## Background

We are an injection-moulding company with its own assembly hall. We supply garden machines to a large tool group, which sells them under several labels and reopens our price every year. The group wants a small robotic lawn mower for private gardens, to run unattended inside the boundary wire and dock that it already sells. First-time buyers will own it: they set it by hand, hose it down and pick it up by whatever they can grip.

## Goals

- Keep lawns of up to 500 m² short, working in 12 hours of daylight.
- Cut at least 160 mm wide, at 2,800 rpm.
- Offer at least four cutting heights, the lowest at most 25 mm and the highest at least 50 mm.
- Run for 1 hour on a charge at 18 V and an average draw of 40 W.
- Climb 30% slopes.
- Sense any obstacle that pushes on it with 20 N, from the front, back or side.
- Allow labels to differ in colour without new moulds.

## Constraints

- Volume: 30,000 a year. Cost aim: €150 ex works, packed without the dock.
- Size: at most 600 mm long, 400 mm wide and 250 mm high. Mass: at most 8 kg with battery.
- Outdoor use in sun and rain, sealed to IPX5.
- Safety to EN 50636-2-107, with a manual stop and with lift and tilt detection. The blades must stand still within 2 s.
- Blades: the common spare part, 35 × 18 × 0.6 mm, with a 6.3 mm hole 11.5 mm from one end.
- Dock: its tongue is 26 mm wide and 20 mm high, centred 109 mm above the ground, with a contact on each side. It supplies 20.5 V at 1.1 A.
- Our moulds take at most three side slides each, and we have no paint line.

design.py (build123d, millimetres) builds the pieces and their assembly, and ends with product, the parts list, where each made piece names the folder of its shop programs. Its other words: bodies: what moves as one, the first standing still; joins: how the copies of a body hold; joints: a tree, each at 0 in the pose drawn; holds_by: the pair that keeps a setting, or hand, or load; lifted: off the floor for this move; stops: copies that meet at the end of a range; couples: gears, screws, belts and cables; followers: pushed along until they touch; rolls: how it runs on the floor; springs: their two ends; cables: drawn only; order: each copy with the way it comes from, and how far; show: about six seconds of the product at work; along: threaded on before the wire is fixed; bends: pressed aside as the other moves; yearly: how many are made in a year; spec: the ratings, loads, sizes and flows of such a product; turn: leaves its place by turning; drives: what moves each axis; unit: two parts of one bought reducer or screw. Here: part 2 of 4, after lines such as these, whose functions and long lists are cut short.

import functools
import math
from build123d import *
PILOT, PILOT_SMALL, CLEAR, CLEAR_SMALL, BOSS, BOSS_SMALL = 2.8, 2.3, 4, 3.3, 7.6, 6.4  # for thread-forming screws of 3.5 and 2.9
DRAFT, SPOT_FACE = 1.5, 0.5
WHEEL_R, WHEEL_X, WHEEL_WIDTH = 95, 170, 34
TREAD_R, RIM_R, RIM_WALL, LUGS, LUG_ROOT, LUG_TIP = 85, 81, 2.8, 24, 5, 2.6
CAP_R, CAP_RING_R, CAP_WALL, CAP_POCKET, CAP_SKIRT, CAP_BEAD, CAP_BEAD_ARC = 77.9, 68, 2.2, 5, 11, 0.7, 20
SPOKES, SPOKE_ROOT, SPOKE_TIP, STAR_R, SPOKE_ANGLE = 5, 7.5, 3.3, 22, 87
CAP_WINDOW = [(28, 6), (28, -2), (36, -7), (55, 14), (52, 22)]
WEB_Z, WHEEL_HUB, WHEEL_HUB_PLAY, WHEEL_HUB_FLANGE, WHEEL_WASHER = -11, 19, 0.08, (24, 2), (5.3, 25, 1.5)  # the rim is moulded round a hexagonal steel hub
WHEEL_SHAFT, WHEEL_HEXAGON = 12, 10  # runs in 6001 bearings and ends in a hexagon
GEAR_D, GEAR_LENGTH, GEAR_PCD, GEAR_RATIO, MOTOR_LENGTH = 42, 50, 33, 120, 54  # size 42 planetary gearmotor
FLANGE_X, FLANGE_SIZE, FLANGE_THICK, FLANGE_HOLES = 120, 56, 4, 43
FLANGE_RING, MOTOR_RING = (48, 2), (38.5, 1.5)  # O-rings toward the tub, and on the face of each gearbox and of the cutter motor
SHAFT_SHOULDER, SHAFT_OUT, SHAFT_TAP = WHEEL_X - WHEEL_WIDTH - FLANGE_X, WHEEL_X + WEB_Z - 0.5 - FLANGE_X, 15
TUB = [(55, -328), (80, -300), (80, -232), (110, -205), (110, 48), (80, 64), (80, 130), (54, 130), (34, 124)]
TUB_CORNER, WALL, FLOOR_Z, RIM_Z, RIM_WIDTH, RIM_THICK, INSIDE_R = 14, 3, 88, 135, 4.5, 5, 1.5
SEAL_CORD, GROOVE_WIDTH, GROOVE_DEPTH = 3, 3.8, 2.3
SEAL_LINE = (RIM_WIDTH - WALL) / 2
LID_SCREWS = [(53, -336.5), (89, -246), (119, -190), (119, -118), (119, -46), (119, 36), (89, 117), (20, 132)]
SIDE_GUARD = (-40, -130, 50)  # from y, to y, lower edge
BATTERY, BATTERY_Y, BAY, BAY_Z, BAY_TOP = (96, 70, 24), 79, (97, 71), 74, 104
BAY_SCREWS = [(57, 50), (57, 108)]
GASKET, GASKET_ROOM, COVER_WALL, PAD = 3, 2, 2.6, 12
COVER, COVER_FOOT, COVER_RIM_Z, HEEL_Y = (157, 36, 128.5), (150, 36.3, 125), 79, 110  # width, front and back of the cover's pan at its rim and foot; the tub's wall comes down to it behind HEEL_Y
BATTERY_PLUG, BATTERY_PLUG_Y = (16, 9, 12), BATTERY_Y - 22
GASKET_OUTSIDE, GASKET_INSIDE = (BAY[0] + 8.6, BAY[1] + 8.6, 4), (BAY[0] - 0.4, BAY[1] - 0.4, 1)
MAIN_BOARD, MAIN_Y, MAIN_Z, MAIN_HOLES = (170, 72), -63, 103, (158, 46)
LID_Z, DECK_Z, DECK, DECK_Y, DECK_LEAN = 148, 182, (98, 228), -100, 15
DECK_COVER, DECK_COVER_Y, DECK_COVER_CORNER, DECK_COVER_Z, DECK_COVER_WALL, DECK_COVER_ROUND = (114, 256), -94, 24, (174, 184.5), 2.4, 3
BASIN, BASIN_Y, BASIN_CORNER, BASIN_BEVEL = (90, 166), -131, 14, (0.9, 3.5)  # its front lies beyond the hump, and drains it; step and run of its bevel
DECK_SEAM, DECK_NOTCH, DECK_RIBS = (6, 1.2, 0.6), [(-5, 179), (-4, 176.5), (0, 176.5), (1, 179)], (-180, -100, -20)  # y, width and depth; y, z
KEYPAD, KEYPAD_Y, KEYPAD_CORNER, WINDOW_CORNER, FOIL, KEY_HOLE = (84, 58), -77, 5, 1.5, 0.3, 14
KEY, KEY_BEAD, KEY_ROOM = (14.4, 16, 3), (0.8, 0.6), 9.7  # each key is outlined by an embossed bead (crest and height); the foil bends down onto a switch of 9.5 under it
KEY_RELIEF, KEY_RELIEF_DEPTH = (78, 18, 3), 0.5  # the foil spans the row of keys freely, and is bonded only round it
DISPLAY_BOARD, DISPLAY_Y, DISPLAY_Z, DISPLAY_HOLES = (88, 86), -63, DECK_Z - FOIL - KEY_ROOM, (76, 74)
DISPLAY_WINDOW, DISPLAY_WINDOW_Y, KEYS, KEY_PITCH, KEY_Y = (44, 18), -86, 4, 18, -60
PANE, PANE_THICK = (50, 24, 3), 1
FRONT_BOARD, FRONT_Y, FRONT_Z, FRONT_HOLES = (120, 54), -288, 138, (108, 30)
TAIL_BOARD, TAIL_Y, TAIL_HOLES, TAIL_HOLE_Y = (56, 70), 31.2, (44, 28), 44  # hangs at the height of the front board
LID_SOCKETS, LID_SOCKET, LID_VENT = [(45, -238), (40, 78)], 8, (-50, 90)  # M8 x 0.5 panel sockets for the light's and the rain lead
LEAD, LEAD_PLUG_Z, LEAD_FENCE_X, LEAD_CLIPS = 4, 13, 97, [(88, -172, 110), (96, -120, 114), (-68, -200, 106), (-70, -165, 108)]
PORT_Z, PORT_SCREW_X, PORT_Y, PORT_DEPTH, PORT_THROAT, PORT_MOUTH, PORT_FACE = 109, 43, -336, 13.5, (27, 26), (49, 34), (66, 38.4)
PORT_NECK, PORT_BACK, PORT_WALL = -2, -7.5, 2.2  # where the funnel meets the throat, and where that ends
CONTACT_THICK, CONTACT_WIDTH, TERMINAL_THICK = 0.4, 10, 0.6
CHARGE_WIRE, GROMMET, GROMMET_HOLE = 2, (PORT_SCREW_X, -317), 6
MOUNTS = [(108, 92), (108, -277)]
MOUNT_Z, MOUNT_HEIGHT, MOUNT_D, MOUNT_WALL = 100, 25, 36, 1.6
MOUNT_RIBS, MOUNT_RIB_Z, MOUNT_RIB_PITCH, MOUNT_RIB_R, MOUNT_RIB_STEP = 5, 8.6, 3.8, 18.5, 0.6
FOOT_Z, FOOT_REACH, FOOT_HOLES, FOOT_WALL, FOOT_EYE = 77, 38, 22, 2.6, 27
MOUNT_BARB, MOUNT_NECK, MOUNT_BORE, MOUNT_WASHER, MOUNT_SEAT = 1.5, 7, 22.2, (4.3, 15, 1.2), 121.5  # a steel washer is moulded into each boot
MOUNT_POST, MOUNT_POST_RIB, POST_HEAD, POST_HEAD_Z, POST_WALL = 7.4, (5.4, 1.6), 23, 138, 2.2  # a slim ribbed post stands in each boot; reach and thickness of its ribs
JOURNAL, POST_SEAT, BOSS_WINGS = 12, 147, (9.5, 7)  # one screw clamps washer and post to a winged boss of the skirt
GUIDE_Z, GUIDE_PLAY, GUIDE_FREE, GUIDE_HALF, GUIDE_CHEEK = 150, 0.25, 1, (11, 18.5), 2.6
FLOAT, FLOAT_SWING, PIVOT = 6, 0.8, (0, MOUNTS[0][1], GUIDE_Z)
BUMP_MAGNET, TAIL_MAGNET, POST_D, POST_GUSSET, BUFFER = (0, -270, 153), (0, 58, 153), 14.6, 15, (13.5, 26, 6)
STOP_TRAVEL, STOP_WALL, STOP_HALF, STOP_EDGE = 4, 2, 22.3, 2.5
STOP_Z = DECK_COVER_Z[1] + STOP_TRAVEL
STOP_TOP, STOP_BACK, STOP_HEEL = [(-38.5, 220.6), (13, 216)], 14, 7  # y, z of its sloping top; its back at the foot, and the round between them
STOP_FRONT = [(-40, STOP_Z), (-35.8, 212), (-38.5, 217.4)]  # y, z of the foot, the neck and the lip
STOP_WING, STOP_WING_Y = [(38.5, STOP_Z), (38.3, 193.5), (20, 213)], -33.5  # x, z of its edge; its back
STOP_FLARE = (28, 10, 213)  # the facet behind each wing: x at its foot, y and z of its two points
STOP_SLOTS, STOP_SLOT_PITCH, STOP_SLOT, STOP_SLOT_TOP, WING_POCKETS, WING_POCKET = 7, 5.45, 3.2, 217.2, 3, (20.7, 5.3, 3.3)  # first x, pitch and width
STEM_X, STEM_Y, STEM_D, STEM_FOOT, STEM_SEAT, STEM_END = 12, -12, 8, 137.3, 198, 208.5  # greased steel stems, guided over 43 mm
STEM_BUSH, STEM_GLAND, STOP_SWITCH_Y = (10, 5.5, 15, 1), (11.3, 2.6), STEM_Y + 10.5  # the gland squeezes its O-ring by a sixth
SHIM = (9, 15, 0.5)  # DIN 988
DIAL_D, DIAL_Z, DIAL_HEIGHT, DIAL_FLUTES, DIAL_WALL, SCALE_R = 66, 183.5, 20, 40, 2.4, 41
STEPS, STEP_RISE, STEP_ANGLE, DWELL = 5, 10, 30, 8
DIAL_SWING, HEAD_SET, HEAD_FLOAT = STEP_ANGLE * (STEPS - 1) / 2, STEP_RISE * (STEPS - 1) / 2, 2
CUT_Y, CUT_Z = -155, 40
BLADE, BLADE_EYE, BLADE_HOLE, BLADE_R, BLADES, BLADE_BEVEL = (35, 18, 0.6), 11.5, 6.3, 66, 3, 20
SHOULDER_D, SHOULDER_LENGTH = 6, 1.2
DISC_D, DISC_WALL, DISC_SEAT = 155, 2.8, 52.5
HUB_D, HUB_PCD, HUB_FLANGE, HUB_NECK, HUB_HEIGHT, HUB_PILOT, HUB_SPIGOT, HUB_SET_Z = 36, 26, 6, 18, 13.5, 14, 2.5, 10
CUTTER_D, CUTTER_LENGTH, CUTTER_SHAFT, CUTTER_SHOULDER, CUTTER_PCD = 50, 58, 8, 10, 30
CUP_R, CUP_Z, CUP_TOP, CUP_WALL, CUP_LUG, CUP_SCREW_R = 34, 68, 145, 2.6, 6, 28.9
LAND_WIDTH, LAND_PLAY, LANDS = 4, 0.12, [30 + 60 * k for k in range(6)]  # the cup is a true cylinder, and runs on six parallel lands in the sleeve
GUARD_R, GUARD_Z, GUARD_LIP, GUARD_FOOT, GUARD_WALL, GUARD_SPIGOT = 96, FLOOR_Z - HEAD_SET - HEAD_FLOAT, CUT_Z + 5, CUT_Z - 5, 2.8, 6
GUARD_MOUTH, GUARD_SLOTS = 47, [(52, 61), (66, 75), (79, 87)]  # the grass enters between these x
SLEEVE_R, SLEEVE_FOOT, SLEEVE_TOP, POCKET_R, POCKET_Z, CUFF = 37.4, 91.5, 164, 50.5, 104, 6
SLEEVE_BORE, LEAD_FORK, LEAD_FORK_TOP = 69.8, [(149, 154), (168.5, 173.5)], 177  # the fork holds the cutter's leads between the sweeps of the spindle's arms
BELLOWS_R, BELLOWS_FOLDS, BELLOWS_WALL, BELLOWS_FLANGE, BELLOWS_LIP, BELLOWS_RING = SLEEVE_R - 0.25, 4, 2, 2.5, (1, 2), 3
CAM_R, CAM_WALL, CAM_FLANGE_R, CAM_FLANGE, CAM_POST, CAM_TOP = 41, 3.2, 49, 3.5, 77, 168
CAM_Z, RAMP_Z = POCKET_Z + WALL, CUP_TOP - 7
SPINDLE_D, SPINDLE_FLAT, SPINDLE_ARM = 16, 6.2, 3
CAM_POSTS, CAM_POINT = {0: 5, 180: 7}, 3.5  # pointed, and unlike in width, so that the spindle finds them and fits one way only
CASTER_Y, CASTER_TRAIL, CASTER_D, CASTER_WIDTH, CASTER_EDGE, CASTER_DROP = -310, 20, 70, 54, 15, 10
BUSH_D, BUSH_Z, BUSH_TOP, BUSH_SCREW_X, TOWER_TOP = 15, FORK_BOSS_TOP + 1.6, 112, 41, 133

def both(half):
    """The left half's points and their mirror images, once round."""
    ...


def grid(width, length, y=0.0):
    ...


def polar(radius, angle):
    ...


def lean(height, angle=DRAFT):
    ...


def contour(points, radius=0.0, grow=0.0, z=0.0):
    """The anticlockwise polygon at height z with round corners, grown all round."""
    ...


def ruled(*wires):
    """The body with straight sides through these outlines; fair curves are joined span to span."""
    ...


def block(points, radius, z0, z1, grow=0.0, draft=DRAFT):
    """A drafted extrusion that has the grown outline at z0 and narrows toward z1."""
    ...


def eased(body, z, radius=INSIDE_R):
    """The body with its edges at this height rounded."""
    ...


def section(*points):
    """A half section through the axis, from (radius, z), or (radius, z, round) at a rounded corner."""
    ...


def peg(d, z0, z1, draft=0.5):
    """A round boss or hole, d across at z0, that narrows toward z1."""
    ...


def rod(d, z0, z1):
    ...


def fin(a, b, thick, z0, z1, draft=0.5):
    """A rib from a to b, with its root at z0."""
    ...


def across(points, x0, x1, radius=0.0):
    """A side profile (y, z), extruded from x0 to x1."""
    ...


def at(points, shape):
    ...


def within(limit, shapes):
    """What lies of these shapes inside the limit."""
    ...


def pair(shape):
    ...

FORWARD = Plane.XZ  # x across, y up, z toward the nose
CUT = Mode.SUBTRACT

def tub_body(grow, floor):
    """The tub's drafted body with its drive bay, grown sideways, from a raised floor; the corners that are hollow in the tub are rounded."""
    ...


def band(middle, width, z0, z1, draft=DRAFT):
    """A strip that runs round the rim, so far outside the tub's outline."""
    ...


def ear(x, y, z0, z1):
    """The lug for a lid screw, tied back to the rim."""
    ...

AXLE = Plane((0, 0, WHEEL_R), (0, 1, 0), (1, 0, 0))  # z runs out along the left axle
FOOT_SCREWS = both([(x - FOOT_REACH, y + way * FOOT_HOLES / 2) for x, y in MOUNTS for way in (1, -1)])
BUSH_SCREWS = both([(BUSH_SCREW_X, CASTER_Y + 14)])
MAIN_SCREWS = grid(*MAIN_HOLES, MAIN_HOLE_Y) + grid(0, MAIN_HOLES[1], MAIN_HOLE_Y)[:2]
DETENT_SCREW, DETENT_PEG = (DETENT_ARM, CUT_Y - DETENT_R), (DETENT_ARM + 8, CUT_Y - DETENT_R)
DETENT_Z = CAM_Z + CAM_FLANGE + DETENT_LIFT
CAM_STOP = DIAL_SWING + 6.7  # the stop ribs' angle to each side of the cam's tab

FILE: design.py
@functools.cache
def make_tub():
    wall_x, front = TUB[3][0] - lean(RIM_Z - WHEEL_R), TUB[0][1]
    with BuildPart() as tub:
        add(tub_body(0, 0))
        add(block(both(TUB), TUB_CORNER, RIM_Z, RIM_Z - RIM_THICK, RIM_WIDTH))
        add(tub_body(-WALL, WALL), mode=CUT)
        add([ear(x, y, RIM_Z, RIM_Z - WALL) for x, y in both(LID_SCREWS)] + at(both(LID_SCREWS), peg(BOSS, RIM_Z, RIM_Z - 12)))
        add(at(both(LID_SCREWS), peg(PILOT, RIM_Z, RIM_Z - 11.2)), mode=CUT)
        add(band(SEAL_LINE, GROOVE_WIDTH, RIM_Z, RIM_Z - GROOVE_DEPTH), mode=CUT)
        # collars and bosses for the wheel drives
        for boss in [peg(53.4, wall_x - 2, FLANGE_X, 0.7), *at(grid(FLANGE_HOLES, FLANGE_HOLES), peg(9, wall_x - 2, FLANGE_X, 1))]:
            add(pair(AXLE * boss))
        for hole in [peg(46.4, FLANGE_X, wall_x - 6, 1), *at(grid(FLANGE_HOLES, FLANGE_HOLES), peg(PILOT, FLANGE_X, FLANGE_X - 10.5))]:
            add(pair(AXLE * hole), mode=CUT)
        # the wall comes down round the heel to the battery's cover
        heel = [block(both(TUB), TUB_CORNER, FLOOR_Z, COVER_RIM_Z + 0.5, -lean(RIM_Z - FLOOR_Z) - inset, draft) for inset, draft in ((0, DRAFT), (COVER_WALL, -0.5))]
        add((heel[0] - heel[1]) & block(grid(200, 60, HEEL_Y + 30), 0, FLOOR_Z, COVER_RIM_Z))
        # guards beside the cutter
        add(pair(fin((wall_x - 2.2, SIDE_GUARD[0]), (wall_x - 2.2, SIDE_GUARD[1]), WALL, FLOOR_Z + 1, SIDE_GUARD[2], 0.8)))
        # stops of the cam; pocket for the bellows, wide enough for the tube that pushes its ring home; slotted sleeve with the lands that guide the motor cup
        with Locations((0, CUT_Y)):
            add(peg(2 * (POCKET_R + WALL), FLOOR_Z + 1, CAM_Z, DRAFT))
            fillet(tub.edges(Select.NEW), INSIDE_R)
            add([fin(polar(CAM_FLANGE_R + 1, 90 + way * CAM_STOP), polar(CAM_FLANGE_R + 9, 90 + way * CAM_STOP), WALL, FLOOR_Z + 1, DETENT_Z)
                 for way in (1, -1)])
            add(peg(2 * POCKET_R, FLOOR_Z, POCKET_Z, DRAFT), mode=CUT)
            add([peg(2 * SLEEVE_R, CAM_Z, SLEEVE_TOP), peg(2 * SLEEVE_R, POCKET_Z, POCKET_Z - CUFF), peg(2 * SLEEVE_R - 0.1, POCKET_Z - CUFF, POCKET_Z - CUFF - 3, 20), peg(2 * SLEEVE_R - 2, POCKET_Z - CUFF, SLEEVE_FOOT)])
            lands = [Rot(Z=a) * Pos(CUP_R + LAND_PLAY + 1, 0) * block(grid(2, LAND_WIDTH), 0, SLEEVE_FOOT - 1, SLEEVE_TOP + 1, draft=0) for a in LANDS]
            add(peg(SLEEVE_BORE, SLEEVE_TOP, SLEEVE_FOOT) - lands + peg(SLEEVE_BORE + 0.2, SLEEVE_TOP, SLEEVE_TOP - 3, 20), mode=CUT)
            add(block(grid(90, CUP_LUG + 0.5), 0, RAMP_Z - HEAD_SET - 1, SLEEVE_TOP + 1, draft=-0.5), mode=CUT)
            inner, outer = SLEEVE_BORE / 2 + 0.2, SLEEVE_R - 0.55
            add([block([polar(inner, a), polar(outer, a), polar(outer, b), polar(inner, b)], 0, SLEEVE_TOP - 1, LEAD_FORK_TOP, draft=0.5) for a, b in LEAD_FORK])
        add([Pos(DETENT_SCREW) * peg(BOSS, FLOOR_Z + 1, DETENT_Z), Pos(DETENT_PEG) * peg(4.4, FLOOR_Z + 1, DETENT_Z), Pos(DETENT_PEG) * peg(2.4, DETENT_Z, DETENT_Z + 2)])
        add(Pos(DETENT_SCREW) * peg(PILOT_SMALL, DETENT_Z, FLOOR_Z + WALL), mode=CUT)
        # battery bay, open from below
        add([block(grid(*BAY, BATTERY_Y), 1, FLOOR_Z + 1, BAY_TOP + WALL, WALL, 0.8), block(grid(*BAY, BATTERY_Y), 1, FLOOR_Z + 1, BAY_Z, WALL + 0.3, 0.6)])
        add(block(grid(*BAY, BATTERY_Y), 1, BAY_Z, BAY_TOP, 0.2, 0.6), mode=CUT)
        add(Pos(0, BATTERY_PLUG_Y) * block(grid(22, 14), 3, BAY_TOP + WALL + 1, BAY_TOP - 1), mode=CUT)
        # blind tower for the caster
        add(Pos(0, CASTER_Y) * peg(BUSH_D + 5.4, FLOOR_Z + 1, TOWER_TOP))
        fillet(tub.edges(Select.NEW), INSIDE_R)
        add(Pos(0, CASTER_Y) * peg(BUSH_D + 0.3, FLOOR_Z, TOWER_TOP - 2.2), mode=CUT)
        # blind bosses under the floor: mount feet, battery cover, caster bush
        for points, z in ((FOOT_SCREWS, FOOT_Z + WALL), (both(BAY_SCREWS), BAY_Z), (BUSH_SCREWS, FLOOR_Z)):
            add(at(points, peg(BOSS, FLOOR_Z + 1, z + 13.5)) + (at(points, peg(BOSS, FLOOR_Z + 1, z)) if z < FLOOR_Z else []))
            add(at(points, peg(PILOT, z, z + 11.3)), mode=CUT)
        # posts of the main board, and floor ribs
        add(at(MAIN_SCREWS, peg(BOSS_SMALL + 0.4, FLOOR_Z + 1, MAIN_Z)))
        add(at(MAIN_SCREWS, peg(PILOT_SMALL, MAIN_Z, FLOOR_Z + WALL)), mode=CUT)
        ribs_ = [((-107.5, -104 + way), (107.5, -104 + way)) for way in (34,)] + [((-77.5, -224), (77.5, -224)), ((-77.5, -277), (77.5, -277))]
        ribs_ += [((way * (POCKET_R + 1), CUT_Y), (way * 107.5, CUT_Y)) for way in (1, -1)] + [((0, CUT_Y - POCKET_R - 1), (0, CASTER_Y + 9))]
        add([fin(a, b, 2, FLOOR_Z + 1, FLOOR_Z + 10) for a, b in ribs_])
        # forks that grip the leads along both walls
        for x, y, z in LEAD_CLIPS:
            add(fin((x - 5, y), (x + 5, y), 2.4, FLOOR_Z + 1, z + 5) - fin((x, y - 3), (x, y + 3), LEAD - 0.2, z - LEAD / 2, z + 6, -0.5))
        # bosses of the charging socket on the front wall, and holes for its wires in the floor
        add([FORWARD * s for s in at(both([(PORT_SCREW_X, PORT_Z)]), peg(BOSS, -front - 2.5, -PORT_Y - TERMINAL_THICK, 1))])
        add([FORWARD * s for s in at(both([(PORT_SCREW_X, PORT_Z)]), peg(PILOT, -PORT_Y, -PORT_Y - 7.8))], mode=CUT)
        add(at(both([GROMMET]), rod(GROMMET_HOLE, FLOOR_Z, FLOOR_Z + WALL)), mode=CUT)
    return tub.part


def deck_body(grow, z0, z1):
    return block(grid(*DECK, DECK_Y), 22, z1, z0, grow + lean(DECK_Z - z1, DECK_LEAN), -DECK_LEAN)


DISPLAY_SCREWS, FRONT_SCREWS, TAIL_BOARD_SCREWS = grid(*DISPLAY_HOLES, DISPLAY_Y), grid(*FRONT_HOLES, FRONT_Y + 4), grid(*TAIL_HOLES, TAIL_HOLE_Y)
STEMS = both([(STEM_X, STEM_Y)])
KEY_PLACES = [((k - (KEYS - 1) / 2) * KEY_PITCH, KEY_Y) for k in range(KEYS)]
SPINDLE_BOSS = CAM_TOP + SPINDLE_ARM + 0.3


GUIDE_ROOT = TUB[-3][0] + RIM_WIDTH
GUIDE_RAMP = [(GUIDE_ROOT, RIM_Z), (MOUNTS[0][0] - GUIDE_HALF[0] - 2, GUIDE_Z)]


def guide_bracket():
    """The left one: a plate between two cheeks, which stand on the lid and reach out over its flange."""
    (x, y), (width, length), top = MOUNTS[0], GUIDE_HALF, GUIDE_Z + WALL
    root = [(GUIDE_ROOT - back, z) for back, z in ((0, top + 7), (24, LID_Z - 1), (8.5, LID_Z - 1), (8.5, RIM_Z))]
    profile = FORWARD * block([*root, *GUIDE_RAMP, (x + width, GUIDE_Z), (x + width - lean(WALL), top)], 0, -y - 2 * length, -y + 2 * length, draft=0)
    cheeks = [fin((GUIDE_ROOT - 25, y + way), (x + width + 1, y + way), GUIDE_CHEEK + 0.2, RIM_Z, top + 8) & profile for way in (length - GUIDE_CHEEK / 2, GUIDE_CHEEK / 2 - length)]
    return Pos(x, y) * block(grid(2 * width, 2 * length - GUIDE_CHEEK), 0, GUIDE_Z, top) + cheeks


@functools.cache
def make_lid():
    with BuildPart() as lid:
        add(block(both(TUB), TUB_CORNER, RIM_Z, RIM_Z + WALL, RIM_WIDTH))
        add([ear(x, y, RIM_Z, RIM_Z + WALL) for x, y in both(LID_SCREWS)])
        add([eased(block(both(TUB), TUB_CORNER, RIM_Z + 1, LID_Z, -WALL + 0.4, 2), LID_Z, INSIDE_R + WALL), block(both(TUB), TUB_CORNER, RIM_Z + 1, RIM_Z - 3, -WALL - 0.3, 3)])
        add(deck_body(0, LID_Z - 1, DECK_Z))
        chamfer(lid.edges().group_by(Axis.Z)[-1], 2)
        fillet([e for z in (RIM_Z + WALL, LID_Z) for face in lid.faces() if abs(face.center().Z - z) < 0.01 for wire in face.inner_wires() for e in wire.edges()], INSIDE_R)
        add([eased(block(both(TUB), TUB_CORNER, RIM_Z - 3, LID_Z - WALL, -2 * WALL + 0.4, 2), LID_Z - WALL), eased(deck_body(-WALL, LID_Z - WALL - 1, DECK_Z - WALL), DECK_Z - WALL)], mode=CUT)
        add(at(both(LID_SCREWS), rod(CLEAR, RIM_Z, RIM_Z + WALL)), mode=CUT)
        # scale round the dial, with a tick for each step, and the spindle's bearing
        with Locations((0, CUT_Y)):
            add(peg(2 * SCALE_R, DECK_Z, DECK_Z + 0.7, 20))
            add([fin(polar(DIAL_D / 2 + 2, -90 + STEP_ANGLE * k - DIAL_SWING), polar(SCALE_R - 2, -90 + STEP_ANGLE * k - DIAL_SWING), 1.2, DECK_Z + 0.7, DECK_Z + 0.2, 10) for k in range(STEPS)], mode=CUT)
            add(peg(SPINDLE_D + 6, DECK_Z - 1, SPINDLE_BOSS))
            fillet(lid.edges(Select.NEW), INSIDE_R)
            add(peg(SPINDLE_D + 9, DECK_Z, DECK_Z + 6))
            add([peg(SPINDLE_D + 0.2, DECK_Z + 6, SPINDLE_BOSS, -0.5), peg(SPINDLE_D + 3.2, DECK_Z + 6, DECK_Z + 3.4)], mode=CUT)
        # keypad: a bed for the foil, the display's window, and a relief and holes for the keys
        add(block(grid(*KEYPAD, KEYPAD_Y), KEYPAD_CORNER, DECK_Z, DECK_Z - FOIL, 0.3), mode=CUT)
        add(block(grid(*KEY_RELIEF[:2], KEY_Y), KEY_RELIEF[2], DECK_Z - FOIL, DECK_Z - FOIL - KEY_RELIEF_DEPTH), mode=CUT)
        add(block(grid(*PANE[:2], DISPLAY_WINDOW_Y), PANE[2], DECK_Z - FOIL, DECK_Z - FOIL - PANE_THICK, 0.2), mode=CUT)
        add([block(grid(*DISPLAY_WINDOW, DISPLAY_WINDOW_Y), WINDOW_CORNER, DECK_Z, DECK_Z - WALL - 1), *at(KEY_PLACES, rod(KEY_HOLE, DECK_Z, DECK_Z - WALL - 1))], mode=CUT)
        # guides of the stop button's stems: a gland and a land at the top, and a seat for the bush at the foot
        foot, land = STEM_FOOT + STEM_BUSH[3], DECK_Z - 2 * WALL
        add(at(STEMS, peg(STEM_BUSH[0] + 4.6, DECK_Z - 1, foot)))
        fillet(lid.edges(Select.NEW), INSIDE_R)
        add(fin(*STEMS, 2, DECK_Z - 1, foot + 12))
        add(at(STEMS, rod(STEM_GLAND[0], DECK_Z, DECK_Z - STEM_GLAND[1]) + peg(STEM_D + 0.25, land, DECK_Z - 1) + peg(STEM_BUSH[0] - 0.1, foot, land) + rod(STEM_BUSH[0], foot, foot + STEM_BUSH[1])), mode=CUT)
        # buttressed stops before and behind the shell's two buffers, and beside the front one
        for place, turn, travel in ((TAIL_MAGNET, 90, FLOAT), (BUMP_MAGNET, 90, FLOAT), (BUMP_MAGNET, 0, lean(PIVOT[1] - BUMP_MAGNET[1], FLOAT_SWING) + 0.2)):
            reach, top = BUFFER[1] / 2 + travel + 1.15, place[2] + BUFFER[2]
            stop = fin((reach, -9), (reach, 9), 2.4, LID_Z - 1, top) + [fin((reach, y), (reach + 11, y), 2, LID_Z - 1, top) for y in (-4, 4)]
            add([Pos(place[:2]) * Rot(Z=turn + way) * stop for way in (0, 180)])
        # slotted brackets that guide the shell
        add(pair(guide_bracket()))
        for (x, y), play in zip(both(MOUNTS[:1]), (GUIDE_PLAY, GUIDE_FREE)):
            run = 2 * (FLOAT + lean(x, FLOAT_SWING) + GUIDE_FREE)
            add(Pos(x, y) * block(grid(JOURNAL + 2 * play, JOURNAL + run), JOURNAL / 2, GUIDE_Z, GUIDE_Z + WALL, draft=-0.5), mode=CUT)
        # a fence keeps the slack of the shell's leads from the wheel
        add(fin((LEAD_FENCE_X, -190), (LEAD_FENCE_X, 25), 2, LID_Z - 1, LID_Z + 9, 1))
        # bosses of the boards
        for points, z, under in ((DISPLAY_SCREWS, DISPLAY_Z, DECK_Z - WALL), (FRONT_SCREWS + TAIL_BOARD_SCREWS, FRONT_Z, LID_Z - WALL)):
            add(at(points, peg(BOSS_SMALL, under + 0.5, z)))
            add(at(points, peg(PILOT_SMALL, z, z + 8.6)), mode=CUT)
        add([*at(LID_SOCKETS, rod(LID_SOCKET + 0.2, LID_Z, LID_Z - WALL)), Pos(LID_VENT) * rod(6, LID_Z, LID_Z - WALL)], mode=CUT)
    return lid.part


def make_seal():
    with BuildPart() as seal:
        path = contour(both(TUB), TUB_CORNER, SEAL_LINE)
        with BuildSketch(Plane(path @ 0, z_dir=path % 0)):
            Circle(SEAL_CORD / 2)
        sweep(path=path)
    return seal.part


def deck_cover_body(inset, z0, z1):
    with BuildPart() as body:
        add(block(grid(*DECK_COVER, DECK_COVER_Y), DECK_COVER_CORNER, z0, z1, lean(DECK_COVER_Z[0] - z0) - inset))
        fillet(body.edges().group_by(Axis.Z)[-1], max(DECK_COVER_ROUND - inset, INSIDE_R))
    return body.part


def deck_notch():
    return Plane.YZ * block(DECK_NOTCH, 0, DECK_COVER[0] / 2 - 5, DECK_COVER[0] / 2 + 40, draft=-1)


@functools.cache
def make_deck_cover():
    (low, top), (step, run), (seam_y, seam_width, seam_depth), half = DECK_COVER_Z, BASIN_BEVEL, DECK_SEAM, DECK_COVER[0] / 2
    with BuildPart() as cover:
        add(deck_cover_body(0, low, top))
        add(deck_cover_body(DECK_COVER_WALL, low - 1, DECK_Z), mode=CUT)
        add(ruled(*(contour(grid(*BASIN, BASIN_Y), BASIN_CORNER, grow, z) for grow, z in ((0, DECK_Z), (0.05, DECK_Z + step), (run, top)))), mode=CUT)
        add(fin((-half - 1, seam_y), (half + 1, seam_y), seam_width, low, top + 1, -0.5) - deck_cover_body(seam_depth, low - 1, top - seam_depth), mode=CUT)
        add(pair(deck_notch()), mode=CUT)
        # ribs that centre it on the hump, and holes for the stop button's springs
        ribs_ = [fin((1.5 - half, y), (half - 1.5, y), 1.6, DECK_Z + 0.5, low + 2) for y in DECK_RIBS]
        ribs_ += [fin((x, DECK_Y), (x, DECK_COVER_Y + DECK_COVER[1] / 2 - 1.5), 1.6, DECK_Z + 0.5, low + 2) for x, _ in both([(BASIN[0] / 4, 0)])]
        add((Compound(ribs_) - deck_body(0.2, low, top)).solids())
        add(at(STEMS, peg(SHIM[1] + 1, DECK_Z, top, -DRAFT)), mode=CUT)
    return cover.part


def key_beads(z):
    """The beads round the keys, standing on the face at z, in the foil's own coordinates."""
    (width, length, corner), (crest, high) = KEY, KEY_BEAD
    flank = lambda way: ruled(*(contour(grid(width, length), corner, way * (crest / 2 + run), z + high - run) for run in (high, 0)))
    return at([(x, y - KEYPAD_Y) for x, y in KEY_PLACES], flank(1) - flank(-1))

def make_foil():
    with BuildPart() as foil:
        with BuildSketch():
            RectangleRounded(*KEYPAD, KEYPAD_CORNER)
            with Locations((0, DISPLAY_WINDOW_Y - KEYPAD_Y)):
                RectangleRounded(*DISPLAY_WINDOW, WINDOW_CORNER, mode=CUT)
        extrude(amount=FOIL)
        add(key_beads(FOIL))
        add(key_beads(0), mode=CUT)
    return foil.part


def make_pane():
    with BuildPart() as pane:
        with BuildSketch():
            RectangleRounded(*PANE)
        extrude(amount=PANE_THICK)
    return pane.part


def cover_pan(inset, z0, z1):
    """The pan's sloping body between two heights, from the face that seats on the gasket."""
    low, high = -COVER_WALL, COVER_RIM_Z - COVER_Z
    size = lambda z: [foot + (rim - foot) * (z - low) / (high - low) for foot, rim in zip(COVER_FOOT, COVER)]
    with BuildPart() as pan:
        add(ruled(*(contour(grid(width - 2.4 * inset, back - front - 2.1 * inset, (front + back) / 2 - BATTERY_Y), TUB_CORNER - inset, 0, z) for z in (z0, z1) for width, front, back in [size(z)])))
        fillet(pan.edges().group_by(Axis.Z)[0], INSIDE_R + COVER_WALL - inset)
    return pan.part


def make_battery_cover():
    """A shallow pan, notched for the arms of the rear mounts; z = 0 is the face that seats on the gasket."""
    points, rim = [(x, y - BATTERY_Y) for x, y in both(BAY_SCREWS)], COVER_RIM_Z - COVER_Z
    with BuildPart() as cover:
        add(cover_pan(0, -COVER_WALL, rim))
        add(cover_pan(COVER_WALL, 0, rim + 1), mode=CUT)
        add(pair(cover_notch()), mode=CUT)
        add(at(points, peg(BOSS, 0, GASKET_ROOM)))
        add(block(grid(*BAY), 2.5, 0, GASKET_ROOM + 2.5, -0.3, 2) - block(grid(*BAY), 2.5, 0, GASKET_ROOM + 2.5, -2, -2))
        add(at(points, rod(CLEAR, -COVER_WALL, GASKET_ROOM)), mode=CUT)
    return cover.part


def cover_notch():
    x, y = MOUNTS[0]
    return Pos(x, y - BATTERY_Y) * block(grid(2 * FOOT_REACH + 12, 34), 3, COVER_RIM_Z - COVER_Z + 1, -COVER_WALL - 1, draft=-4)


def make_battery_gasket():
    with BuildPart() as gasket:
        with BuildSketch():
            RectangleRounded(*GASKET_OUTSIDE)
            RectangleRounded(*GASKET_INSIDE, mode=CUT)
        extrude(amount=GASKET)
    return gasket.part


def make_battery_pad():
    with BuildPart() as pad:
        with BuildSketch():
            RectangleRounded(BATTERY[0] - 16, BATTERY[1] - 16, 4)
        extrude(amount=PAD)
    return pad.part


def make_mount_foot():
    """About the mount's axis; the arm points to -x, and z = 0 is its underside."""
    top = MOUNT_Z - FOOT_Z
    holes = [(-FOOT_REACH, way * FOOT_HOLES / 2) for way in (1, -1)]
    with BuildPart() as foot:
        add(peg(MOUNT_D + 1, 0, top, DRAFT))
        add(block([(-FOOT_REACH - 5.5, -16), (0, -16), (0, 16), (-FOOT_REACH - 5.5, 16)], 4, 0, WALL))
        with BuildSketch(Plane.XZ) as gusset:
            Polygon((-FOOT_REACH - 3, 1), (-16, 1), (-16, top - 3), (-19, top - 3), (-27, 9), (-FOOT_REACH - 2.8, 8), align=None)
        add(extrude(gusset.sketch, amount=2, both=True, mode=Mode.PRIVATE) & fin((-FOOT_REACH - 5, 0), (0, 0), 2.4, 1, top, 0.8))
        fillet([e for e in foot.edges(Select.NEW) if abs(e.center().Z - WALL) < 0.01 and e.length > 10], INSIDE_R)
        add([peg(MOUNT_D + 1 - 2 * FOOT_WALL, 0, top - FOOT_WALL, DRAFT), peg(FOOT_EYE, top - FOOT_WALL, top)], mode=CUT)
        add(at(holes, rod(CLEAR, 0, WALL)), mode=CUT)
    return foot.part


def mount_lines():
    """Outside, lower bore and upper bore of a mount's boot, about the seat of its post: barb and neck for the foot's eye, base, ribbed wall and crown."""
    r, eye, bore, seat = MOUNT_D / 2, FOOT_EYE / 2, MOUNT_BORE / 2, MOUNT_SEAT - MOUNT_Z
    neck = [(eye - 0.6, -MOUNT_NECK), (eye + MOUNT_BARB, -FOOT_WALL - 1), (eye + MOUNT_BARB, -FOOT_WALL), (eye, -FOOT_WALL), (eye, 0), (r - 1.5, 0), (r - 2.2, MOUNT_RIB_Z - 3.6)]
    folds = []
    for k in range(MOUNT_RIBS):
        root, tip, z = bore + MOUNT_WALL - 0.1 * k, MOUNT_RIB_R - k * MOUNT_RIB_STEP, MOUNT_RIB_Z + k * MOUNT_RIB_PITCH
        folds += [(root, z - 2.6), (root, z - 1.2), (tip - 0.5, z - 0.9), (tip, z - 0.4), (tip, z + 0.4), (tip - 0.5, z + 0.9)]
    outside = [*neck, *folds, (bore, MOUNT_HEIGHT)]
    lower = [(bore, -MOUNT_NECK), (bore - 0.3, seat - 4), (bore - 2, seat - 2.8), (4.1, seat - 2.8), (3.9, seat - MOUNT_WASHER[2])]
    upper = [(MOUNT_POST / 2, seat), (MOUNT_POST / 2 + 0.1, MOUNT_HEIGHT)]
    return [[(x, z - seat) for x, z in line] for line in (outside, lower, upper)]


def make_mount():
    outside, lower, upper = mount_lines()
    with BuildPart() as mount:
        revolve(section(*outside, *upper[::-1], (MOUNT_WASHER[1] / 2, 0), (MOUNT_WASHER[1] / 2, -MOUNT_WASHER[2]), *lower[::-1]), Axis.Z)
    return mount.part


def make_mount_post():
    """Stands on the washer in its boot; its ribs form a cross, and do not spread toward the foot."""
    (reach, thick), top, cup = MOUNT_POST_RIB, GUIDE_Z - GUIDE_PLAY, POST_SEAT - POST_WALL
    with BuildPart() as post:
        add(peg(POST_HEAD, POST_HEAD_Z, top))
        with BuildPart(mode=CUT) as room:
            add(peg(POST_HEAD - 2 * POST_WALL, POST_HEAD_Z, top - POST_WALL))
            fillet(room.edges().group_by(Axis.Z)[-1], POST_WALL / 2)
        add([peg(MOUNT_POST, MOUNT_SEAT, cup, -0.5), peg(JOURNAL, top - 1, cup), peg(JOURNAL, top, GUIDE_Z + WALL)])
        add([Rot(Z=turn) * fin((-reach, 0), (reach, 0), thick, MOUNT_Z + MOUNT_HEIGHT, cup, -0.5) for turn in (45, -45)])
        add([peg(BOSS + 0.2, POST_SEAT, GUIDE_Z + WALL, -3), peg(CLEAR - 0.2, POST_SEAT, MOUNT_SEAT, -0.5)], mode=CUT)
    return post.part


def make_buffer():
    with BuildPart() as buffer:
        with BuildSketch():
            Circle(BUFFER[1] / 2)
            Circle(BUFFER[0] / 2, mode=CUT)
        extrude(amount=BUFFER[2])
    return buffer.part


def funnel(grow, top):
    """Throat and flanks of the charging socket up to this height, grown all round."""
    share = (top - PORT_NECK) / (PORT_DEPTH - PORT_NECK)
    mouth = [throat + (mouth - throat) * share for throat, mouth in zip(PORT_THROAT, PORT_MOUTH)]
    return contour(grid(*PORT_THROAT), 3, grow, PORT_NECK), contour(grid(*mouth), 3, grow, top)


def port_slot():
    """A slot in each flank, in which the contact lies sheltered."""
    return block(grid(PORT_MOUTH[0] + 1, CONTACT_WIDTH + 1), 0, PORT_DEPTH, PORT_BACK, draft=-3)


def make_port():
    """The funnel for the dock's tongue, 26 x 20 mm: flanks of 35 degrees lead it to within 0.5 mm of the middle. z = 0 is the back of its plate, and z points to the nose."""
    under = PORT_DEPTH - PORT_WALL
    throat = lambda grow: contour(grid(*PORT_THROAT), 3, grow, PORT_BACK)
    with BuildPart() as port:
        add(block(grid(2 * PORT_SCREW_X + 14, 18), 4, 0, 2.5) + block(grid(*PORT_FACE), 3, 0, PORT_DEPTH, draft=1))
        add(eased(block(grid(*PORT_FACE), 3, 0, under, -PORT_WALL, 1), under, 0.6), mode=CUT)
        add(ruled(throat(PORT_WALL - 0.1), *funnel(PORT_WALL, under + 0.5)))
        add(ruled(throat(-0.05), *funnel(0, PORT_DEPTH)), mode=CUT)
        add(port_slot(), mode=CUT)
        add(at(both([(PORT_SCREW_X, 0)]), rod(CLEAR, 0, 2.5) + rod(BOSS - 0.6, 2.5 - SPOT_FACE, 2.5)), mode=CUT)
    return port.part


def bent(path, thick, width, radius):
    """A strip whose middle line runs through these (x, z), bent round the given inner radius; its width lies along y."""
    points = [Vector(x, 0, z) for x, z in path]
    ways = [(b - a).normalized() for a, b in zip(points, points[1:])]
    sides = []
    for shift in (thick / 2, -thick / 2):
        edges, last = [], points[0] + Vector(-ways[0].Z, 0, ways[0].X) * shift
        for corner, into, out in zip(points[1:], ways, ways[1:]):
            n, m = Vector(-into.Z, 0, into.X), Vector(-out.Z, 0, out.X)
            mitre, turn = (n + m) / (1 + n.dot(m)), math.copysign(radius + thick / 2, out.dot(n))
            arc = [corner + mitre * turn + way * (shift - turn) for way in (n, mitre.normalized(), m)]
            edges, last = edges + [Edge.make_line(last, arc[0]), Edge.make_three_point_arc(*arc)], arc[2]
        sides.append(edges + [Edge.make_line(last, points[-1] + Vector(-ways[-1].Z, 0, ways[-1].X) * shift)])
    ends = [Edge.make_line(sides[0][k] @ t, sides[1][k] @ t) for k, t in ((0, 0), (-1, 1))]
    return Solid.extrude(Pos(0, -width / 2, 0) * Face(Wire(sides[0] + sides[1] + ends)), (0, width, 0))


# A trailing hairpin: the tongue spreads its nose by 1.2 to 2.2 mm, with 3 to 6 N and 280 MPa at most
CONTACT_RADIUS = 0.8
CONTACT_PATH = [(PORT_SCREW_X - x, z) for x, z in ((PORT_SCREW_X + 6, CONTACT_THICK / 2), (28.5, CONTACT_THICK / 2), (28.5, 10), (24, 10), (10.9, -2), (13.9, -4))]


def make_contact():
    """About its screw; x runs toward the middle, z toward the nose."""
    with BuildPart() as contact:
        add(bent(CONTACT_PATH, CONTACT_THICK, CONTACT_WIDTH, CONTACT_RADIUS))
        add(rod(CLEAR, -1, 1), mode=CUT)
    return contact.part


# ---------------------------------------------------------------- stop button and height dial
def stop_body(inset, front, below=0.0):
    """The button's narrow body from this y to its back, with the facet on each flank."""
    (y0, z0), (y1, z1), (flare_x, flare_y, flare_z) = *STOP_TOP, STOP_FLARE
    half, back, low, wing = STOP_HALF - inset, STOP_BACK - inset, STOP_Z - below, STOP_WING_Y - 0.5
    top = lambda y: (y, z0 - inset + (z1 - z0) * (y - y0) / (y1 - y0))
    with BuildPart() as body:
        add(block([(-half, front - 9), (half, front - 9), (half, back), (-half, back)], 0, low, z0 + 3, lean(below)))
        add(across([(front - 10, low), (back + 9, low), top(back + 9), top(front - 10)], -30, 30), mode=Mode.INTERSECT)
        fillet(max(body.edges(), key=lambda e: e.center().Y + e.center().Z), STOP_HEEL - inset)
        fillet([e for e in body.edges() if e.center().Z > low + 1 and abs(e.center().X) > 1 and e.center().Y > front], max(STOP_EDGE - inset, STOP_WALL / 2))
        foot = Wire.make_polygon([(half - 1.5, wing, low), (flare_x - inset, wing, low), (half - 0.5, flare_y, low)])
        add(pair(Solid.make_loft([foot, Vertex(half - 1.1, wing + 0.7, flare_z)])))
        split(bisect_by=Plane((0, front, STOP_Z), z_dir=(0, 1, -lean(1, 0.8))))
        if inset:
            fillet([e for e in body.faces().sort_by(Axis.Y)[0].edges() if e.center().Z > low + 1], STOP_WALL / 2 - 0.1)
    return body.part


def stop_front():
    """What lies before the ribs and under the lip."""
    return across([(STOP_FRONT[0][0] - 25, STOP_Z), *STOP_FRONT, (STOP_FRONT[2][0] - 0.4, STOP_FRONT[2][1]), (STOP_FRONT[0][0] - 25, STOP_FRONT[2][1])], -45, 45)


def stop_slots():
    """The tall slots between the front's ribs, and the shallow pockets in the wings."""
    (x1, z1), (x2, z2), (first, pitch, width), sill = *STOP_WING[1:], WING_POCKET, STOP_Z + 1.6
    under_edge = lambda x: z1 + (z2 - z1) * (x1 - x) / (x1 - x2) - 1.4 * STOP_WALL
    slot = FORWARD * block(grid(STOP_SLOT, STOP_SLOT_TOP - STOP_Z + 2, (STOP_SLOT_TOP + STOP_Z) / 2 - 1), 0.8, 42, -STOP_WING_Y, draft=0.8)
    pockets = [[(x, sill), (x + width, sill), (x + width, under_edge(x + width)), (x, under_edge(x))] for x in (first + k * pitch for k in range(WING_POCKETS))]
    slots = at([((k - (STOP_SLOTS - 1) / 2) * STOP_SLOT_PITCH, 0) for k in range(STOP_SLOTS)], slot)
    return slots + [side for pocket in pockets for side in pair(FORWARD * block(pocket, 0, 42, STOP_WALL - STOP_WING_Y, draft=0.8))]


@functools.cache
def make_stop():
    with BuildPart() as stop:
        add(stop_body(0, STOP_TOP[0][0] - lean(STOP_FRONT[2][1] - STOP_Z, 0.8)))
        add(FORWARD * block(both(STOP_WING), 0, 42, 30, draft=0) & fin((-45, STOP_WING_Y - 5), (45, STOP_WING_Y - 5), 10.4, STOP_Z, STOP_TOP[1][1], 0.8))
        add([stop_front(), *stop_slots(), stop_body(STOP_WALL, STOP_WING_Y + STOP_WALL, 1)], mode=CUT)
        # bosses that grip the stems and seat the springs
        add(within(stop_body(1, STOP_WING_Y + STOP_WALL), at(STEMS, peg(STEM_D + 3.6, STEM_SEAT, 222, -0.8))))
        fillet(stop.edges(Select.NEW), 0.4 * STOP_WALL)
        bore = section((0, STEM_SEAT), (STEM_D / 2 + 0.25, STEM_SEAT), (STEM_D / 2, STEM_SEAT + 2.2), (STEM_D / 2 - 0.065, STEM_END - 2.8), (STEM_D / 2 - 0.065, STEM_END), (0, STEM_END))
        add(at(STEMS, Solid.revolve(bore, 360, Axis.Z) + peg(STEM_D - 0.8, STEM_END, STOP_TOP[1][1] - 0.5, 2)), mode=CUT)
    return stop.part


SPRING_WIRE, SPRING_D, SPRING_COILS, SPRING_FREE, SPRING_FITTED = 0.8, 11.2, 5, 28, STEM_SEAT - DECK_Z - SHIM[2]


def make_stop_spring():
    with BuildPart() as spring:
        with BuildSketch():
            Circle(SPRING_D / 2)
            Circle(SPRING_D / 2 - SPRING_WIRE, mode=CUT)
        extrude(amount=SPRING_FITTED)
    return spring.part


def make_stop_stem():
    """From its head's seat at z = 0; the far end is knurled."""
    with BuildPart() as stem:
        revolve(section(*pin_profile(STEM_END - STEM_FOOT)), Axis.Z)
    return stem.part


def d_shaft(d, flat, z0, z1, draft=0.0):
    """A round with one flat, on its +x side."""
    return peg(d, z0, z1, draft) - block([(flat, -d), (d, -d), (d, d), (flat, d)], 0, z0, z1, draft=-draft)


def hexagon(flats, z0, z1, draft=0.0):
    return block([polar(flats / math.sqrt(3), 60 * k) for k in range(6)], 0, z0, z1, draft=draft)


def make_dial():
    with BuildPart() as dial:
        add(peg(DIAL_D + 0.6, 0, DIAL_HEIGHT, DRAFT))
        fillet(dial.edges().group_by(Axis.Z)[-1], 3)
        with PolarLocations(DIAL_D / 2 + 1.9, DIAL_FLUTES, 180 / DIAL_FLUTES):
            add(Rot(Y=-DRAFT) * rod(4.6, -1, DIAL_HEIGHT + 1), mode=CUT)
        add(peg(49, DIAL_HEIGHT, DIAL_HEIGHT - 0.6, 20), mode=CUT)
        add(block([(0, -23), (4, -13), (-4, -13)], 0, DIAL_HEIGHT - 0.6, DIAL_HEIGHT - 0.1, draft=10))
        # inside: the hub takes the spindle's flat and its screw
        add(eased(peg(DIAL_D - 2 * DIAL_WALL - 1, 0, DIAL_HEIGHT - DIAL_WALL - 0.6, DRAFT), DIAL_HEIGHT - DIAL_WALL - 0.6), mode=CUT)
        add(peg(SPINDLE_D + 5, DIAL_HEIGHT - 2, 5))
        fillet(dial.edges(Select.NEW), INSIDE_R)
        add(d_shaft(SPINDLE_D + 0.1, SPINDLE_FLAT + 0.05, 5, DIAL_HEIGHT - DIAL_WALL - 0.6, 0.6), mode=CUT)
        add(peg(BOSS, DIAL_HEIGHT - 2, 5, 0.6))
        add(peg(PILOT, 5, DIAL_HEIGHT - DIAL_WALL), mode=CUT)
    return dial.part


def make_spindle():
    """The dial's shaft and the two arms that turn the cam; z = 0 is the arms' underside."""
    top, seat = DIAL_Z + DIAL_HEIGHT - DIAL_WALL - 1.5 - CAM_TOP, DIAL_Z + 5 - CAM_TOP
    with BuildPart() as spindle:
        add(block(grid(2 * CAM_R + 6, 13), 3, 0, SPINDLE_ARM))
        add([Rot(Z=turn) * Pos(CAM_R - CAM_WALL / 2, 0) * block(grid(CAM_WALL + 1.4, width + 0.4), 0, 0, SPINDLE_ARM, draft=0) for turn, width in CAM_POSTS.items()], mode=CUT)
        add([peg(SPINDLE_D + 8, 0, SPINDLE_ARM), peg(SPINDLE_D, seat, 1, -0.5), Rot(Z=-CAM_POST) * d_shaft(SPINDLE_D, SPINDLE_FLAT, seat, top, 0.6)])
        add([peg(SPINDLE_D - 5.4, 0, seat - 2.5), peg(BOSS + 0.4, seat, top, -0.5), rod(CLEAR, 0, top)], mode=CUT)
    return spindle.part


# ---------------------------------------------------------------- wheels: z points outward, and z = 0 is the outer face
def spokes(shape):
    return [Rot(Z=SPOKE_ANGLE + 360 * (k + 0.5) / SPOKES) * shape for k in range(SPOKES)]


def pocket_line(grow, z):
    """The outline of the field between two spokes, about +x."""
    turn = Rot(Z=180 / SPOKES)
    root, tip = ((turn * Pos(r, -half, z)).position for r, half in ((STAR_R - 2, SPOKE_ROOT), (CAP_RING_R, SPOKE_TIP)))
    along = (tip - root).normalized()
    start = root + Vector(-along.Y, along.X) * grow
    inner = start + along * ((root.X - grow - start.X) / along.X)
    reach = -(inner.X * along.X + inner.Y * along.Y)
    outer = inner + along * (reach + math.sqrt(reach ** 2 + (CAP_RING_R + grow) ** 2 - inner.X ** 2 - inner.Y ** 2))
    flip = lambda p: Vector(p.X, -p.Y, z)
    return Wire([Edge.make_line(inner, flip(inner)), Edge.make_line(flip(inner), flip(outer)), Edge.make_three_point_arc(flip(outer), (CAP_RING_R + grow, 0, z), outer), Edge.make_line(outer, inner)])


@functools.cache
def make_wheel_cap():
    floor = -CAP_POCKET - CAP_WALL
    with BuildPart() as cap:
        revolve(section((0, 0), (CAP_RING_R + 3, 0), (CAP_R - 0.3, -1), (CAP_R, -CAP_SKIRT + 3), (CAP_R, -CAP_SKIRT + 0.4),
                        (CAP_R - 1.9, -CAP_SKIRT + 0.4), (CAP_R - CAP_WALL - 0.2, -CAP_WALL - 0.6), (CAP_RING_R + 3, -CAP_WALL), (0, -CAP_WALL)), Axis.Z)
        # five short beads snap into the rim, one at a time under the thumb
        bead = section((CAP_R - 1, -CAP_SKIRT + 2.9), (CAP_R, -CAP_SKIRT + 2.9), (CAP_R + CAP_BEAD, -CAP_SKIRT + 2.2), (CAP_R + CAP_BEAD, -CAP_SKIRT + 1.4), (CAP_R, -CAP_SKIRT + 0.4), (CAP_R - 1, -CAP_SKIRT + 0.4))
        add([Rot(Z=360 * (k + 0.5) / SPOKES - CAP_BEAD_ARC / 2) * Solid.revolve(bead, CAP_BEAD_ARC, Axis.Z) for k in range(SPOKES)])
        add(spokes(ruled(pocket_line(CAP_WALL - 0.2, -1), pocket_line(-1.2, floor))))
        add(spokes(ruled(pocket_line(0, 0), pocket_line(-2.6, -CAP_POCKET))), mode=CUT)
        add(spokes(block(CAP_WINDOW, 2, floor, -CAP_POCKET + 0.2, 0.3, -35)), mode=CUT)
    return cap.part


@functools.cache
def make_rim():
    inner, hub_z = RIM_R - RIM_WALL, WHEEL_HUB_FLANGE[1] - WHEEL_WIDTH
    with BuildPart() as rim:
        revolve(section((inner, 0), (RIM_R - 0.2, 0), (RIM_R, WEB_Z), (RIM_R - 0.3, -WHEEL_WIDTH), (inner + 0.3, -WHEEL_WIDTH), (inner, WEB_Z - RIM_WALL), (0, WEB_Z - RIM_WALL),
                        (0, WEB_Z), (inner - 0.1, WEB_Z), (inner + 0.55, -CAP_SKIRT + 1.1), (inner + 0.55, -CAP_SKIRT + 2.2), (inner - 0.1, -CAP_SKIRT + 3.1)), Axis.Z)
        # pads that show in the cap's windows
        add(spokes(block(CAP_WINDOW, 2, WEB_Z, -CAP_POCKET - 0.6, 0.1, 3)))
        add(spokes(block(CAP_WINDOW, 2, WEB_Z - RIM_WALL, -CAP_POCKET - 3, -2.1, 3)), mode=CUT)
        # ribs, and the socket of the steel hub
        add(hexagon(WHEEL_HUB + 2 * RIM_WALL, WEB_Z - 1, hub_z, 0.5))
        add(peg(2 * STAR_R + 2.4, WEB_Z - 1, -WHEEL_WIDTH + 3, 1) - peg(2 * STAR_R - 2.4, WEB_Z - 1, -WHEEL_WIDTH + 3, -1))
        add([Rot(Z=SPOKE_ANGLE + 360 * k / SPOKES + a) * fin((r, 0), (inner + 1, 0), 2.1, WEB_Z - 1, -WHEEL_WIDTH + 3) for k in range(SPOKES) for a, r in ((-6, WHEEL_HUB / 2 + 1.6), (17, STAR_R))])
        add(hexagon(WHEEL_HUB, WEB_Z, hub_z), mode=CUT)
    return rim.part


def make_wheel_hub():
    """Takes the shaft's hexagon and the pull of the wheel screw; the rim lies between its flange and the washer."""
    with BuildPart() as hub:
        add([hexagon(WHEEL_HUB, -WHEEL_WIDTH, WEB_Z), hexagon(WHEEL_HUB_FLANGE[0], -WHEEL_WIDTH, WHEEL_HUB_FLANGE[1] - WHEEL_WIDTH)])
        add(hexagon(WHEEL_HEXAGON + WHEEL_HUB_PLAY, -WHEEL_WIDTH, WEB_Z), mode=CUT)
    return hub.part


@functools.cache
def make_tyre():
    middle = -WHEEL_WIDTH / 2
    lug = [(TREAD_R - 1, -LUG_ROOT / 2 - 0.2), (WHEEL_R, -LUG_TIP / 2), (WHEEL_R, LUG_TIP / 2), (TREAD_R - 1, LUG_ROOT / 2 + 0.2)]
    with BuildPart() as tyre:
        revolve(section((RIM_R - 0.2, 0), (TREAD_R - 0.4, 0), (TREAD_R, middle), (TREAD_R - 0.4, -WHEEL_WIDTH), (RIM_R - 0.3, -WHEEL_WIDTH), (RIM_R, WEB_Z)), Axis.Z)
        for z, turn in ((-0.6, 0), (-WHEEL_WIDTH + 0.6, 180 / LUGS)):
            add([Rot(Z=-90 + turn + 360 * k / LUGS) * block(lug, 0, middle, z, draft=1) for k in range(LUGS)])
    return tyre.part


# ---------------------------------------------------------------- wheel drives: z = 0 is the gearbox's face
GEAR_SCREWS = [polar(GEAR_PCD / 2, 90 * k) for k in range(4)]
BEARINGS_Z, SHAFT_SEAL = (-8, -18), 22


def ring_groove(bore, cord, z, way):
    """Takes an O-ring in the face at z, squeezed by a quarter."""
    return rod(bore + 2.3 * cord, z, z + way * 0.75 * cord) - rod(bore - 0.3 * cord, z, z + way * 0.75 * cord)


def make_drive_flange():
    with BuildPart() as flange:
        add(block(grid(FLANGE_SIZE, FLANGE_SIZE), 6, 0, FLANGE_THICK))
        add([peg(25.8, FLANGE_THICK, FLANGE_THICK + 5), peg(46.1, 0, -4, 1)])
        add([peg(GEAR_D + 0.3, -4, 0, 1), rod(SHAFT_SEAL - 0.2, FLANGE_THICK + 5, 2), rod(WHEEL_SHAFT + 6, 0, 2)], mode=CUT)
        add([ring_groove(*size, 0, 1) for size in (FLANGE_RING, MOTOR_RING)], mode=CUT)
        add(at(GEAR_SCREWS, rod(3.4, 0, FLANGE_THICK)) + at(grid(FLANGE_HOLES, FLANGE_HOLES), rod(CLEAR, 0, FLANGE_THICK)), mode=CUT)
    return flange.part


def make_gearbox():
    """Bearing cover and ring gear of the three planetary stages; the motor's face closes its back."""
    r = GEAR_D / 2
    with BuildPart() as gearbox:
        revolve(section((13.99, 0), (r, 0), (r, -18), (r - 0.4, -18.5), (r, -19), (r, -GEAR_LENGTH + 5), (r - 0.4, -GEAR_LENGTH + 4.5), (r, -GEAR_LENGTH + 4), (r, -GEAR_LENGTH),
                        (17, -GEAR_LENGTH), (17, -20), (12.5, -20), (12.5, -18), (13.99, -18)), Axis.Z)
        add(at(GEAR_SCREWS, rod(3, 0, -8)), mode=CUT)
    return gearbox.part


def make_gear_output():
    """Planet carriers and the output shaft, with a hexagon and an M5 hole in its end."""
    with BuildPart() as output:
        revolve(section((0, -GEAR_LENGTH + 13), (4.5, -GEAR_LENGTH + 13), (4.5, -GEAR_LENGTH + 4.2), (16.9, -GEAR_LENGTH + 4.2), (16.9, -20.2), (8, -20.2), (8, -18), (WHEEL_SHAFT / 2, -18),
                        (WHEEL_SHAFT / 2, SHAFT_SHOULDER), (0, SHAFT_SHOULDER)), Axis.Z)
        add([hexagon(WHEEL_HEXAGON, SHAFT_SHOULDER, SHAFT_OUT - 1), hexagon(WHEEL_HEXAGON, SHAFT_OUT - 1, SHAFT_OUT, 30)])
        add(rod(5, SHAFT_OUT, SHAFT_OUT - SHAFT_TAP), mode=CUT)
    return output.part


def motor_case(d, length, bore, shaft, holes=()):
    """A brushless motor's case and stator, from its face at z = 0 downward, with the Hall board's cap at the back."""
    r, hole = d / 2, shaft / 2 + 0.05
    with BuildPart() as case:
        revolve(section((hole, 0), (r, 0), (r, -length + 8), (r - 1, -length + 8), (r - 1, -length + 1), (r - 2, -length), (0, -length), (0, -length + 2), (hole, -length + 2),
                        (hole, -length + 9), (bore / 2, -length + 9), (bore / 2, -9), (hole, -9)), Axis.Z)
        for hole in at(holes, rod(3, 0, -8)):
            add(hole, mode=CUT)
    return case.part


def motor_rotor(length, d, shaft, out):
    return Solid.revolve(section((0, out), (shaft / 2, out), (shaft / 2, -9.1), (d / 2, -9.1), (d / 2, -length + 9.1), (shaft / 2, -length + 9.1), (shaft / 2, -length + 2.5), (0, -length + 2.5)), 360, Axis.Z)


def make_wheel_motor():
    return motor_case(GEAR_D, MOTOR_LENGTH, 21, 5)


def make_wheel_rotor():
    with BuildPart() as rotor:
        add(motor_rotor(MOTOR_LENGTH, 20, 5, 4))
        add(rod(8.6, 4, 12.5))
    return rotor.part


# ---------------------------------------------------------------- cutting head: about the cutter's axis, at the heights of the middle step
CUTTER_SCREWS, CUP_SCREWS = ([polar(r, 45 + 90 * k) for k in range(4)] for r in (CUTTER_PCD / 2, CUP_SCREW_R))
HUB_SCREWS, BLADE_PLACES = ([polar(r, 360 * k / BLADES) for k in range(BLADES)] for r in (HUB_PCD / 2, BLADE_R))
CUTTER_Z, BLADE_SEAT = CUP_Z + CUP_WALL, CUT_Z - 0.1 + SHOULDER_LENGTH
CUTTER_FLAT, CUTTER_STEP, CUTTER_OUT, CUTTER_TAP = 3.5, CUTTER_Z - DISC_SEAT - HUB_HEIGHT, CUTTER_Z - DISC_SEAT + HUB_SPIGOT - 0.5, 10


def make_cutter_motor():
    return motor_case(CUTTER_D, CUTTER_LENGTH, 26, CUTTER_SHOULDER, CUTTER_SCREWS)


def make_cutter_rotor():
    """The shaft has a shoulder for the hub, a sunk flat for its set screw, and an M4 hole for the screw that holds it on."""
    flat = CUTTER_STEP + HUB_HEIGHT - HUB_SET_Z
    with BuildPart() as rotor:
        add(motor_rotor(CUTTER_LENGTH, 25, CUTTER_SHOULDER, CUTTER_STEP))
        add([d_shaft(CUTTER_SHAFT, CUTTER_FLAT, CUTTER_STEP, flat + 2.5), rod(CUTTER_SHAFT, flat + 2.5, CUTTER_OUT - 0.5), peg(CUTTER_SHAFT, CUTTER_OUT - 0.5, CUTTER_OUT, 45)])
        add(rod(4, CUTTER_OUT, CUTTER_OUT - CUTTER_TAP), mode=CUT)
    return rotor.part


def make_cup():
    """Carries the cutter motor; its two lugs ride on the cam."""
    with BuildPart() as cup:
        add(rod(2 * CUP_R, CUP_TOP, CUP_Z))
        with BuildSketch(Plane.YZ):
            with Locations((0, RAMP_Z + CUP_LUG / 2)):
                Circle(CUP_LUG / 2)
                Rectangle(CUP_LUG, CUP_TOP - RAMP_Z - CUP_LUG / 2, align=(Align.CENTER, Align.MIN))
        extrude(amount=CAM_R + 0.5, both=True)
        add(eased(peg(2 * (CUP_R - CUP_WALL) + 0.4, CUP_TOP, CUTTER_Z), CUTTER_Z), mode=CUT)
        add([block([(way * 37.3 - 2.8, -1), (way * 37.3 + 2.8, -1), (way * 37.3 + 2.8, 1), (way * 37.3 - 2.8, 1)], 0, CUP_TOP, RAMP_Z + 3) for way in (1, -1)], mode=CUT)
        add(at(CUP_SCREWS, peg(BOSS - 0.2, CUP_Z + 1, CUP_Z + 13.5)))
        add(at(CUP_SCREWS, peg(PILOT, CUP_Z, CUP_Z + 11.3)) + at(CUTTER_SCREWS, rod(3.4, CUP_Z, CUTTER_Z)) + [rod(CUTTER_SHOULDER + 3, CUP_Z, CUTTER_Z)], mode=CUT)
        add(ring_groove(*MOTOR_RING, CUTTER_Z, -1), mode=CUT)
    return cup.part


def guard_slots():
    spans = [(-GUARD_MOUTH, GUARD_MOUTH), *GUARD_SLOTS, *((-b, -a) for a, b in GUARD_SLOTS)]
    return [block([(a, -140), (b, -140), (b, -20), (a, -20)], 0, GUARD_FOOT, GUARD_LIP, draft=3) for a, b in spans]


def make_guard():
    """Its rim reaches below the blades at the sides and the back. Four spigots pass through the bellows' flange and seat on the cup."""
    eye, under = HUB_D / 2 + 1.5, GUARD_Z - GUARD_WALL
    with BuildPart() as guard:
        revolve(section((eye, GUARD_Z), (GUARD_R - 8, GUARD_Z, 6), (GUARD_R - 0.25, GUARD_Z - 7, 6), (GUARD_R + 0.2, GUARD_FOOT), (GUARD_R - 2.4, GUARD_FOOT), (GUARD_R - 3, GUARD_Z - 8.2, 3),
                        (GUARD_R - 9, under, 3), (eye, under)), Axis.Z)
        add(guard_slots(), mode=CUT)
        add(at(CUP_SCREWS, peg(GUARD_SPIGOT, GUARD_Z, CUP_Z, 2)))
        add(at(CUP_SCREWS, rod(CLEAR - 0.3, under, CUP_Z)), mode=CUT)
    return guard.part

def bellows_line(shift):
    """From the flange on the guard, over the folds, to the cuff on the tub's sleeve."""
    low, high, r, flanks = GUARD_Z + BELLOWS_FLANGE, POCKET_Z - CUFF, BELLOWS_R + shift, 2 * BELLOWS_FOLDS
    return [(r, low), *((r + (8 if k % 2 else 0.5), low + (high - low) * k / flanks) for k in range(1, flanks)), (r, high), (r, POCKET_Z)]


# The flange: a thin web that the guard's spigots anchor, and the thicker band that is squeezed under the cup
BELLOWS_EYE = [(CUP_SCREW_R - 6, GUARD_Z), (CUP_SCREW_R - 6, CUP_Z - 0.2), (CUP_SCREW_R + 0.5, CUP_Z - 0.2), (CUP_SCREW_R + 1.2, GUARD_Z + BELLOWS_FLANGE)]
RING_Z = POCKET_Z - BELLOWS_LIP[1] - BELLOWS_RING


def make_bellows():
    r, (proud, high) = BELLOWS_R + BELLOWS_WALL, BELLOWS_LIP
    with BuildPart() as bellows:
        revolve(section((r, GUARD_Z), *bellows_line(BELLOWS_WALL)[:-1], (r, POCKET_Z - high), (r + proud, POCKET_Z - high), (r + proud / 4, POCKET_Z), *bellows_line(0)[::-1], *BELLOWS_EYE[::-1]), Axis.Z)
        add(at(CUP_SCREWS, rod(GUARD_SPIGOT, GUARD_Z, GUARD_Z + BELLOWS_FLANGE)), mode=CUT)
    return bellows.part
